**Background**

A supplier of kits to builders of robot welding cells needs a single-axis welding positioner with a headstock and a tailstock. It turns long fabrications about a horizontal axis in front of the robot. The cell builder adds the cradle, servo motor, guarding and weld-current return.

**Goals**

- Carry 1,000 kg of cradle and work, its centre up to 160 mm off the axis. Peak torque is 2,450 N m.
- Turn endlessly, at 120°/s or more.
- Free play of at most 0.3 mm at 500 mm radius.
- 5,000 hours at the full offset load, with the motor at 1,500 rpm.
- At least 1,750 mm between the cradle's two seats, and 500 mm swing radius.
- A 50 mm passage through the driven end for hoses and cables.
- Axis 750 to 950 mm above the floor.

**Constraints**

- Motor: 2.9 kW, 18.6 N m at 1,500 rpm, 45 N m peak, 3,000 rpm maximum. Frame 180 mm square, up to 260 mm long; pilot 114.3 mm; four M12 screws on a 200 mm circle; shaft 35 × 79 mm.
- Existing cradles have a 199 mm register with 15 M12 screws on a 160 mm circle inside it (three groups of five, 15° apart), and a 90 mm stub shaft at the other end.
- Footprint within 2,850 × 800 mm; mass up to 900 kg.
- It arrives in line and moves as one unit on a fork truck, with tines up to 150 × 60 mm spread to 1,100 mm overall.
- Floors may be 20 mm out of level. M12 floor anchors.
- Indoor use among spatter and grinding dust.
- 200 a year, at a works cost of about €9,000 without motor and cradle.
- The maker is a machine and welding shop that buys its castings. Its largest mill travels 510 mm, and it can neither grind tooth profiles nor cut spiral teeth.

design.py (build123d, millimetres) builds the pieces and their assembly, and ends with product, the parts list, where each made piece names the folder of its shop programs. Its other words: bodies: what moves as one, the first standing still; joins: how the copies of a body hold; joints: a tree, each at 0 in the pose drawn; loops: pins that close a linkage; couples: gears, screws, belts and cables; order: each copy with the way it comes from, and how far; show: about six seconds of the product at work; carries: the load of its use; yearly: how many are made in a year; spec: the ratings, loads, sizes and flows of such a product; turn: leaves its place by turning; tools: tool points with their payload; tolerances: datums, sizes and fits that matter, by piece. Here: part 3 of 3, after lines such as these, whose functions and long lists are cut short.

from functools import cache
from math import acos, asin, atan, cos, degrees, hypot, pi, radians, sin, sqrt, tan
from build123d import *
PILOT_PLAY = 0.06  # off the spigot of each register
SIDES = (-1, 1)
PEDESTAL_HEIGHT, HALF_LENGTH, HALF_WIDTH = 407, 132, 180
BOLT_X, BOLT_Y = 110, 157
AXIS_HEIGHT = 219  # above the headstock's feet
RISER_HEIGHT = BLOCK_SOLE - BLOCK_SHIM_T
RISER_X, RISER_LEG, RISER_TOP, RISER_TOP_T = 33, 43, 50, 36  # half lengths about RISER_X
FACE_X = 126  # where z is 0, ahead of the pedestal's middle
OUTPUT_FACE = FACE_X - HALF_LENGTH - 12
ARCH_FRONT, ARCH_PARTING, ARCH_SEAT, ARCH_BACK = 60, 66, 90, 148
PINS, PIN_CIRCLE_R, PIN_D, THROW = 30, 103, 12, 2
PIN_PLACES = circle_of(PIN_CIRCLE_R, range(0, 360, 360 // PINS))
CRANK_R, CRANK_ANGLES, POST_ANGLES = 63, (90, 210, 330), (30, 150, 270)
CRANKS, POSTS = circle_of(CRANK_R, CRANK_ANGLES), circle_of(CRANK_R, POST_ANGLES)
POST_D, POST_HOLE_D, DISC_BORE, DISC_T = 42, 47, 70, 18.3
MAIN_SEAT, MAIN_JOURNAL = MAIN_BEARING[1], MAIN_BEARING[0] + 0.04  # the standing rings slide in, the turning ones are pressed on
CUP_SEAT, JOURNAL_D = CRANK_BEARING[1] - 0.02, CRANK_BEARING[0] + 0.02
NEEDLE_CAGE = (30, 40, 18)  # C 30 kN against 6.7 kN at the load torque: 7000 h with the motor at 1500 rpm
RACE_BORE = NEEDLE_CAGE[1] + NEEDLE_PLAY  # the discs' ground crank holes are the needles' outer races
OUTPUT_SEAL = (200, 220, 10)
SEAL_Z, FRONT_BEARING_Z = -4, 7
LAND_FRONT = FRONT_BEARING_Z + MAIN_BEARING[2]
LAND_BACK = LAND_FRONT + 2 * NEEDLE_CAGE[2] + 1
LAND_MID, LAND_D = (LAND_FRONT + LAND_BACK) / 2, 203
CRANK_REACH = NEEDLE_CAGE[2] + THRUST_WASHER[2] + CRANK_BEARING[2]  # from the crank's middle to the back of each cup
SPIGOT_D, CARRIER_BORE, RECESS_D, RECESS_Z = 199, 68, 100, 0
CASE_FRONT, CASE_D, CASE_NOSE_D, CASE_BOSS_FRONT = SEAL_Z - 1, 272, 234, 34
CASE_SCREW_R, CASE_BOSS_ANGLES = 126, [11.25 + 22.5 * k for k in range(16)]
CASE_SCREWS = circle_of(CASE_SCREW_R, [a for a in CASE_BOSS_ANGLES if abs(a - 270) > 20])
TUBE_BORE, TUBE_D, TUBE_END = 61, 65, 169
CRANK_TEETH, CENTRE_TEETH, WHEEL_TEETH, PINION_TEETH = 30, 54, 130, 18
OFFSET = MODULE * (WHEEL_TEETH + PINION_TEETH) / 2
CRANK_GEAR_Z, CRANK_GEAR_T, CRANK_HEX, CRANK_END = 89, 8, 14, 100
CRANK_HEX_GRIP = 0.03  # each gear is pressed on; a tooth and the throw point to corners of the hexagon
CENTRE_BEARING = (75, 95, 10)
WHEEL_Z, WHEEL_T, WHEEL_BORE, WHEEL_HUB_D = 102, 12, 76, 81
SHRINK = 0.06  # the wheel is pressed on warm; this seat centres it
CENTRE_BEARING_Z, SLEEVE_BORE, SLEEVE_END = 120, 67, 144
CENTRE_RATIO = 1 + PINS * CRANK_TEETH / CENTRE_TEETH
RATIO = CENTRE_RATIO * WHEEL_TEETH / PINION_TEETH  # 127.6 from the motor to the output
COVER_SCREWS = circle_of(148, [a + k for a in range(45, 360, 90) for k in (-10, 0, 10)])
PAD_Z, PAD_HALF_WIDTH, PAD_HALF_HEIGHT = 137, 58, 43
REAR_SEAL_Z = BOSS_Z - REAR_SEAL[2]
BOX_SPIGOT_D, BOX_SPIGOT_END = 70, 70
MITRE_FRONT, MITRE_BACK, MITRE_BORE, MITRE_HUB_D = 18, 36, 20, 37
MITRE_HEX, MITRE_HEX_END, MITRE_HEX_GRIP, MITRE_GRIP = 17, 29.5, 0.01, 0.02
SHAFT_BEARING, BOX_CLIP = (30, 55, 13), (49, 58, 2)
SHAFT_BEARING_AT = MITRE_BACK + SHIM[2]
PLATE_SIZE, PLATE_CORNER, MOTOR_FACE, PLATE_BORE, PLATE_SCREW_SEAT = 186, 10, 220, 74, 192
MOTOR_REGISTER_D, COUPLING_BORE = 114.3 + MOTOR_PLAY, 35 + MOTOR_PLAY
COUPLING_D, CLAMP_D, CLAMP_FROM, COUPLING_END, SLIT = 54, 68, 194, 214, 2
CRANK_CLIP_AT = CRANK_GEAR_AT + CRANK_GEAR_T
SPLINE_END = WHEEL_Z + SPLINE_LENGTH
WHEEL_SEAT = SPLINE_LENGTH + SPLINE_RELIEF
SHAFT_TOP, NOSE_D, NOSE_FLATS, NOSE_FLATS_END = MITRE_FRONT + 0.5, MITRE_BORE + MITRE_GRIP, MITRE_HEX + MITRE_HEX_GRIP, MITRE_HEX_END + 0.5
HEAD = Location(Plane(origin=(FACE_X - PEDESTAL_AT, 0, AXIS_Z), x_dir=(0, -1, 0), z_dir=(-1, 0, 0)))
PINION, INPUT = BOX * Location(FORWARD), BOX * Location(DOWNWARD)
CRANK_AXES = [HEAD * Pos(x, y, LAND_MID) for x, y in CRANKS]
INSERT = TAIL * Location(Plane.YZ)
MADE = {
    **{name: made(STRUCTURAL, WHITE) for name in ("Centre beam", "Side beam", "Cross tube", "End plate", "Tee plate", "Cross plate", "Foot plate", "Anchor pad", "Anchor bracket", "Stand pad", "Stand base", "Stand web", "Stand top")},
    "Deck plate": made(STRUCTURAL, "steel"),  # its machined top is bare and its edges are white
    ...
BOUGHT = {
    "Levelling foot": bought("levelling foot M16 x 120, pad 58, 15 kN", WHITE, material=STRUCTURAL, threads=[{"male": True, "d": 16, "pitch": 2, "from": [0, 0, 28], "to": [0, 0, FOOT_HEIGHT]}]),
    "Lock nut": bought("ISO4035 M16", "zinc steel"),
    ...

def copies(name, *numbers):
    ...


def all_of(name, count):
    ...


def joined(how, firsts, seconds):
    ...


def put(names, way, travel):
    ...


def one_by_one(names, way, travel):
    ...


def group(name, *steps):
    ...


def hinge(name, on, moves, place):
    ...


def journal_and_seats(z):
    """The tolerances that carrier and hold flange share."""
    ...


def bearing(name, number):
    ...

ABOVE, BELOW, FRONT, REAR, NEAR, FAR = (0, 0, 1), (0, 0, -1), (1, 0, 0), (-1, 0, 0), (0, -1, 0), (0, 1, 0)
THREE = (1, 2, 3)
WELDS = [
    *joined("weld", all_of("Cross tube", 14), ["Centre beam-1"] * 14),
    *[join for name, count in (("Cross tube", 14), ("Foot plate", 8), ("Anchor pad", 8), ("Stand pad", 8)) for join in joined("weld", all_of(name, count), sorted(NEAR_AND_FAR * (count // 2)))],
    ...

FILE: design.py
PRESSED = [
    ["Tail bearing outer-1", "Pillow block-1", "press"],  # it sits in a spherical seat, where it can tilt 2 degrees
    *joined("press", all_of("Dowel", 8), sorted(all_of("Deck plate", 2) * 2) + sorted(all_of("Pedestal", 2) * 2)),
    *joined("press", all_of("Post dowel", 3), ["Carrier-1"] * 3),
    *joined("press", all_of("Main bearing inner", 2), ["Carrier-1", "Hold flange-1"]),
    *joined("press", all_of("Crank bearing cup", 6), ["Carrier-1"] * 3 + ["Hold flange-1"] * 3),
    *joined("press", all_of("Crank bearing cone", 6), all_of("Crankshaft", 3) * 2),
    *joined("press", all_of("Centre bearing inner", 2), ["Centre pinion-1"] * 2),
    *joined("press", all_of("Crank gear", 3), all_of("Crankshaft", 3)),
    ["Centre wheel-1", "Centre pinion-1", "press"],
    *joined("press", all_of("Mitre gear", 2), ["Pinion shaft-1", "Input shaft-1"]),
    *joined("press", all_of("Shaft bearing inner", 4), ["Pinion shaft-1"] * 2 + ["Input shaft-1"] * 2),
    *joined("press", ["Output seal-1", "Rear seal-1", "Input seal-1"], ["Pin case-1", "Rear cover-1", "Bevel box-1"]),
]
SNAPPED = [
    *joined("snap", all_of("Cup circlip", 3), ["Hold flange-1"] * 3),
    *joined("snap", all_of("Crank circlip", 3), all_of("Crankshaft", 3)),
    *joined("snap", ["Sleeve snap ring-1", "Boss snap ring-1", *all_of("Box circlip", 2)], ["Centre pinion-1", "Rear cover-1", "Bevel box-1", "Bevel box-1"]),
]


def bevel_shaft(k):
    return [*copies("Shaft bearing inner", 2 * k - 1, 2 * k), *[f"{name}-{k}" for name in ("Mitre gear", "Shim", "End washer", "End screw, thread lock")]]


def bevel_shaft_steps(k, shaft, way):
    return [*put(shaft, way, 10), *put(bearing("Shaft bearing", 2 * k), way, 60), *put(bearing("Shaft bearing", 2 * k - 1), way, 50), *put(f"Shim-{k}", way, 30),
            *one_by_one([f"{name}-{k}" for name in ("Mitre gear", "End washer", "End screw, thread lock")], way, 30)]


def by_side(name, count, travel):
    names = all_of(name, count)
    return put(names[: count // 2], NEAR, travel) + put(names[count // 2:], FAR, travel)


FRAME = group(
    "frame", put("Centre beam-1", ABOVE, 200), put(all_of("Cross tube", 14), ABOVE, 150), by_side("Side beam", 2, 100),
    put(all_of("End plate", 2), ABOVE, 50), put(all_of("Tee plate", 6) + all_of("Cross plate", 3), ABOVE, 50),
    put(copies("Tee plate", *range(7, 13)) + all_of("Foot plate", 8), BELOW, 40), put(all_of("Stand pad", 8), ABOVE, 50), by_side("Anchor pad", 8, 50),
    put(all_of("Deck plate", 2), ABOVE, 50),
    *[group(f"foot {k}", put(f"Levelling foot-{k}", ABOVE, 10), put(f"Lock nut-{k}", ABOVE, 130)) + put(f"@foot {k}", BELOW, 120) for k in range(1, 9)])
STAND_STEPS = [step for k in range(1, 5) for step in group(f"stand {k}", put(f"Stand base-{k}", ABOVE, 10), put(copies("Stand web", 2 * k - 1, 2 * k), ABOVE, 50), put(f"Stand top-{k}", ABOVE, 50)) + put(f"@stand {k}", ABOVE, 100)]
COVER_STEPS = group(
    "cover", put("Rear cover-1", REAR, 10), group("centre gear", put("Centre pinion-1", REAR, 10), put("Centre wheel-1", REAR, 60)), put("@centre gear", FRONT, 90),
    put(bearing("Centre bearing", 1), REAR, 50), put(bearing("Centre bearing", 2), REAR, 40), one_by_one(["Sleeve snap ring-1", "Boss snap ring-1"], REAR, 30))
# Each tight ring is pressed on its own face. The main shim lies under a sliding ring, and the cups' shims are picked from outside, with the flange home
DISC_STEPS = group(
    "discs", put("Cycloid disc-1", REAR, 10), put(all_of("Needle cage", 3), REAR, 30), put(all_of("Crankshaft", 3), REAR, 50), put(copies("Needle cage", 4, 5, 6), REAR, 70), put("Cycloid disc-2", REAR, 70),
    put(all_of("Thrust washer", 3), FRONT, 30), put(copies("Thrust washer", 4, 5, 6), REAR, 50), put(all_of("Crank bearing cone", 3), FRONT, 30), put(copies("Crank bearing cone", 4, 5, 6), REAR, 50))
REDUCER_STEPS = [
    put("Carrier-1", REAR, 10), put(all_of("Post dowel", 3), REAR, 30), put(bearing("Main bearing", 1), REAR, 80), put(all_of("Crank bearing cup", 3), REAR, 70),
    put("Pin case-1", REAR, 110), DISC_STEPS, put("@discs", REAR, 90), put("Ring pin set-1", REAR, 70), put("Preload shim-1", REAR, 40),
    group("hold flange", put("Hold flange-1", REAR, 10), put(bearing("Main bearing", 2), FRONT, 30)), put("@hold flange", REAR, 50), put(all_of("Post screw, thread lock", 6), REAR, 60),
    put(copies("Crank bearing cup", 4, 5, 6), REAR, 50), put(all_of("Cup shim", 3), REAR, 30), put(all_of("Cup circlip", 3), REAR, 30),
    put(all_of("Crank gear", 3), REAR, 30), put(all_of("Crank circlip", 3), REAR, 20), put("Case O-ring-1", REAR, 20),
    COVER_STEPS, put("@cover", REAR, 40), put(all_of("Case screw", len(CASE_SCREWS)), REAR, 90),
    group("tube", put("Centre tube-1", REAR, 10), put("Tube O-ring-1", REAR, 170)), put("@tube", FRONT, 180), put(all_of("Tube screw, thread lock", 4), FRONT, 30),
    put("Output seal-1", FRONT, 30), put("Rear seal-1", REAR, 40), put(all_of("Plug", 3), FRONT, 20), put("Plug-4", REAR, 20), put("Plug-7", BELOW, 20),
    put("Lock sleeve-1", REAR, 30), put("Lock screw-1", REAR, 50),
]
BOX_STEPS = group(
    "bevel box", put("Bevel box-1", REAR, 10),
    group("pinion shaft", bevel_shaft_steps(1, "Pinion shaft-1", REAR)), put("@pinion shaft", FRONT, 80), put("Box circlip-1", FRONT, 50),
    group("input shaft", bevel_shaft_steps(2, "Input shaft-1", ABOVE)), put("@input shaft", BELOW, 90), put("Box circlip-2", BELOW, 80), put("Input seal-1", BELOW, 80),
    put("Coupling key-1", NEAR, 20), put("Adapter-1", BELOW, 70), put("Coupling-1", BELOW, 110), put("Coupling washer-1", BELOW, 100), put("Coupling screw, thread lock-1", BELOW, 120), put("Clamp screw-1", REAR, 40),
    put("Motor plate-1", BELOW, 50), put(all_of("Adapter screw", 4), BELOW, 160), put(copies("Plug", 5, 6), REAR, 20), put("Box O-ring-1", FRONT, 50))
HEADSTOCK = group(
    "headstock", put("Housing-1", ABOVE, 10), group("reducer", *REDUCER_STEPS), put("@reducer", REAR, 280), put(all_of("Cover screw", len(COVER_SCREWS)), REAR, 100),
    BOX_STEPS, put("@bevel box", REAR, 200), put(all_of("Box screw", 4), REAR, 120))

# The kit is sold without electrics: the servo motor, whose brake holds the load, is the customer's, as are the cradle and the weld current's brush.
# The headstock is greased through the plug in the cover with the one under the case out, and the bevel box through its own; the grease is not listed
PAYLOAD = 1000
LOAD_TORQUE, PEAK_TORQUE, MOTOR_TORQUE = 1568, 2450, 18.6  # N m; the motor is a 2.9 kW servo

product = {
    "name": "Single-axis welding positioner with headstock and tailstock",
    "yearly": 200,
    "pieces": {**{name: {"folder": name.lower().replace(" ", "_"), **piece} for name, piece in MADE.items()}, **BOUGHT},
    "bodies": {
        "frame": ["Centre beam-1"],
        "output": ["Carrier-1", "Hold flange-1", *all_of("Cup shim", 3), *all_of("Cup circlip", 3), "Centre tube-1", "Tube O-ring-1", *all_of("Tube screw, thread lock", 4), *all_of("Post screw, thread lock", 6), *all_of("Post dowel", 3), *all_of("Main bearing inner", 2), *all_of("Crank bearing cup", 6), *all_of("Plug", 3)],
        **{f"crank {k}": [f"Crankshaft-{k}", f"Crank gear-{k}", f"Crank circlip-{k}", *[c for name in ("Needle cage", "Thrust washer", "Crank bearing cone") for c in copies(name, k, k + 3)]] for k in THREE},
        **{f"disc {k}": [f"Cycloid disc-{k}"] for k in (1, 2)},
        "centre gear": ["Centre pinion-1", "Centre wheel-1", "Sleeve snap ring-1", *all_of("Centre bearing inner", 2)],
        "pinion shaft": ["Pinion shaft-1", *bevel_shaft(1)],
        "input shaft": ["Input shaft-1", *bevel_shaft(2), "Coupling-1", "Coupling key-1", "Coupling washer-1", "Coupling screw, thread lock-1", "Clamp screw-1"],
        "tail ring": ["Tail bearing inner-1"],
    },
    "joins": WELDS + PRESSED + SNAPPED,
    "joints": [
        hinge("turn", "frame", "output", HEAD * Pos(0, 0, LAND_MID)),
        *[hinge(f"crank {k}", "output", f"crank {k}", axis) for k, axis in zip(THREE, CRANK_AXES)],
        *[hinge(f"disc {k}", "crank 1", f"disc {k}", CRANK_AXES[0] * Pos(-way * THROW, 0, way * NEEDLE_CAGE[2] / 2)) for k, way in zip((1, 2), SIDES)],
        hinge("centre gear", "frame", "centre gear", HEAD * Pos(0, 0, CENTRE_BEARING_Z + CENTRE_BEARING[2])),
        hinge("pinion shaft", "frame", "pinion shaft", PINION * Pos(0, 0, SHAFT_BEARING_AT + SHAFT_BEARING[2])),
        hinge("input", "frame", "input shaft", INPUT * Pos(0, 0, SHAFT_BEARING_AT + SHAFT_BEARING[2])),
        hinge("tail", "frame", "tail ring", INSERT),
    ],
    "loops": [{"between": [f"disc {k}", "crank 2"], "at": list((CRANK_AXES[1] * Pos(-way * THROW, 0, way * NEEDLE_CAGE[2] / 2)).position), "axis": list(REAR)} for k, way in zip((1, 2), SIDES)],
    "couples": [
        {"follows": "crank 1", "drive": "turn", "ratio": -PINS, "between": ["Cycloid disc-1", "Ring pin set-1"]},
        {"follows": "centre gear", "drive": "crank 1", "ratio": -CENTRE_RATIO / PINS, "between": ["Centre pinion-1", "Crank gear-1"]},
        *[{"follows": f"crank {k}", "drive": "centre gear", "ratio": -PINS / CENTRE_RATIO, "between": [f"Crank gear-{k}", "Centre pinion-1"]} for k in (2, 3)],
        {"follows": "pinion shaft", "drive": "centre gear", "ratio": WHEEL_TEETH / PINION_TEETH, "between": ["Pinion shaft-1", "Centre wheel-1"]},
        {"follows": "input", "drive": "pinion shaft", "ratio": -1, "between": ["Mitre gear-2", "Mitre gear-1"]},
    ],
    "order": [
        *FRAME, *put("@frame", ABOVE, 100), *by_side("Anchor bracket", 8, 100), *by_side("Anchor washer", 8, 50), *by_side("Anchor screw", 8, 60),
        *STAND_STEPS, *put(all_of("Stand screw", 16), ABOVE, 50),
        *put(all_of("Dowel", 4), ABOVE, 30), *put(all_of("Pedestal", 2), ABOVE, 50),
        *[{"put": copies("Pedestal bolt", *numbers), "path": [[0, 0, 70], [0, side * 80, 0]]} for side, numbers in zip(SIDES, ((1, 3, 6, 8), (2, 4, 5, 7)))], *put(copies("Dowel", 5, 6, 7, 8), ABOVE, 30),
        *put("Riser-1", ABOVE, 50), *put(all_of("Riser bolt", 4), ABOVE, 120),
        *HEADSTOCK, *put("@headstock", ABOVE, 150), *put(all_of("Housing bolt", 4), ABOVE, 80),
        *put(all_of("Block shim", 2), ABOVE, 20), *put(["Pillow block-1", "Tail bearing outer-1", "Tail bearing inner-1"], ABOVE, 50),
        *put(all_of("Block washer", 2), ABOVE, 50), *put(all_of("Block bolt", 2), ABOVE, 80),
    ],
    "tools": [{"on": "Carrier-1", "at": list((HEAD * Pos(0, 0, OUTPUT_FACE)).position), "payload_kg": PAYLOAD}],  # the tailstock carries half of it
    "carries": [{"on": ["Carrier-1", "Tail bearing inner-1"], "newtons": 9.81 * PAYLOAD}],
    "spec": {
        "grams": 750000,
        "loads": [{"joint": "turn", "newton_metres": PEAK_TORQUE}],
        "work": [{"drive": "input", "by": "motor", "out": "turn", "travel": 360 / RATIO, "newtons": 1000 * LOAD_TORQUE, "rated": 1000 * MOTOR_TORQUE}],
        "mates": [["Motor plate-1", "PCD 200"], ["Carrier-1", "PCD 160"]],
    },
    "tolerances": {
        "Pin case": {"datums": [[CASE_SCREW_R, 0, ARCH_SEAT], [MAIN_SEAT / 2, 0, LAND_BACK + 10]],
                     "features": [*[{"at": [MAIN_SEAT / 2, 0, z], "size": "H6", "position": 0.015, "ra": 0.8} for z in (LAND_FRONT - 10, LAND_BACK + 10)],
                                  *[{"at": [x, y, LAND_MID], "d": PIN_D, "size": "H6", "position": 0.02} for x, y in PIN_PLACES]]},
        "Carrier": {"datums": [[POSTS[0][0] + 5, POSTS[0][1], LAND_BACK], [MAIN_JOURNAL / 2, 0, LAND_FRONT - 10]],
                    "features": [{"at": [SPIGOT_D / 2, 0, SEAL_Z - 6], "size": "h7"}, {"at": [OUTPUT_SEAL[0] / 2, 0, SEAL_Z + 5], "size": "h8", "ra": 0.4},
                                 *journal_and_seats(LAND_FRONT - 10)]},
        "Hold flange": {"datums": [[POSTS[0][0] + 5, POSTS[0][1], 0], [MAIN_JOURNAL / 2, 0, 10]], "features": journal_and_seats(8)},
        "Cycloid disc": {"datums": [[CRANK_R, 0, -DISC_T / 2], [CRANKS[0][0] + RACE_BORE / 2, CRANKS[0][1], 0]],
                         "features": [{"at": [x + RACE_BORE / 2, y, 0], "size": "H5", "position": 0.02, "ra": 0.2} for x, y in CRANKS]},
        "Crankshaft": {"datums": [[JOURNAL_D / 2 + 2, 0, -NEEDLE_CAGE[2]], [JOURNAL_D / 2, 0, 7 - CRANK_REACH]],
                       "features": [*[{"at": [JOURNAL_D / 2, 0, way * (CRANK_REACH - 7)], "size": "h5", "ra": 0.4} for way in SIDES],
                                    *[{"at": [-way * THROW, NEEDLE_CAGE[0] / 2, way * NEEDLE_CAGE[2] / 2], "size": "h5", "position": 0.01, "ra": 0.2} for way in SIDES],
                                    *[{"at": [0, way * (CRANK_HEX + CRANK_HEX_GRIP) / 2, CRANK_CLIP_AT - 4], "place": 0.005} for way in SIDES]]},
        "Crank gear": {"features": [{"at": [0, way * CRANK_HEX / 2, CRANK_GEAR_T / 2], "place": 0.01} for way in SIDES]},
        "Centre pinion": {"features": [{"at": [(WHEEL_BORE + SHRINK) / 2, 0, SPLINE_END + 6], "size": "h5"}]},
        "Centre wheel": {"features": [{"at": [WHEEL_BORE / 2, 0, WHEEL_SEAT + 4], "size": "H6"}]},
        "Centre tube": {"features": [{"at": [TUBE_D / 2, 0, REAR_SEAL_Z + 5], "size": "h8", "ra": 0.4}]},

        "Mitre gear": {"features": [{"at": [MITRE_BORE / 2, 0, MITRE_HEX_END + 3], "size": "H5"}]},
        **{name: {"features": [{"at": [NOSE_D / 2, 0, NOSE_FLATS_END + 3], "size": "h5"}]} for name in ("Pinion shaft", "Input shaft")},
        "Coupling": {"features": [{"at": [-COUPLING_BORE / 2, 0, CLAMP_FROM - 20], "size": "H7"}]},
        "Motor plate": {"features": [{"at": [MOTOR_REGISTER_D / 2, 0, MOTOR_FACE - 3], "size": "H8"}]},
        "Housing": {"datums": [[BOLT_Y, -AXIS_HEIGHT, FACE_X], [0, CASE_D / 2 + 5, ARCH_SEAT]], "features": [{"at": [CASE_D / 2, 0, ARCH_SEAT - 10], "size": "H8", "position": 0.1}]},
        "Rear cover": {"datums": [[CASE_SCREW_R, 0, ARCH_SEAT], [(MAIN_SEAT - PILOT_PLAY) / 2, 0, ARCH_SEAT - 2]],
                       "features": [{"at": [(MAIN_SEAT - PILOT_PLAY) / 2, 0, ARCH_SEAT - 2], "size": "h7"}, {"at": [BOX_SPIGOT_D / 2, -OFFSET, PAD_Z - 5], "size": "H7", "position": 0.05}]},
        "Pedestal": {"datums": [[0, BOLT_Y, 0]], "features": [{"at": [0, BOLT_Y, PEDESTAL_HEIGHT], "place": 0.05}]},
        "Riser": {"datums": [[0, BOLT_Y, 0]], "features": [{"at": [RISER_X, 0, RISER_HEIGHT], "place": 0.05}]},
        "together": [["Carrier", "Hold flange"]],
    },
    "show": [{"move": {"turn": 90, "tail": 90}, "seconds": 1.2}, {"move": {"turn": 180, "tail": 180}, "seconds": 1.2}, {"move": {"turn": 360, "tail": 360}, "seconds": 1.6}, {"move": {"turn": 0, "tail": 0}, "seconds": 2.8}],
}
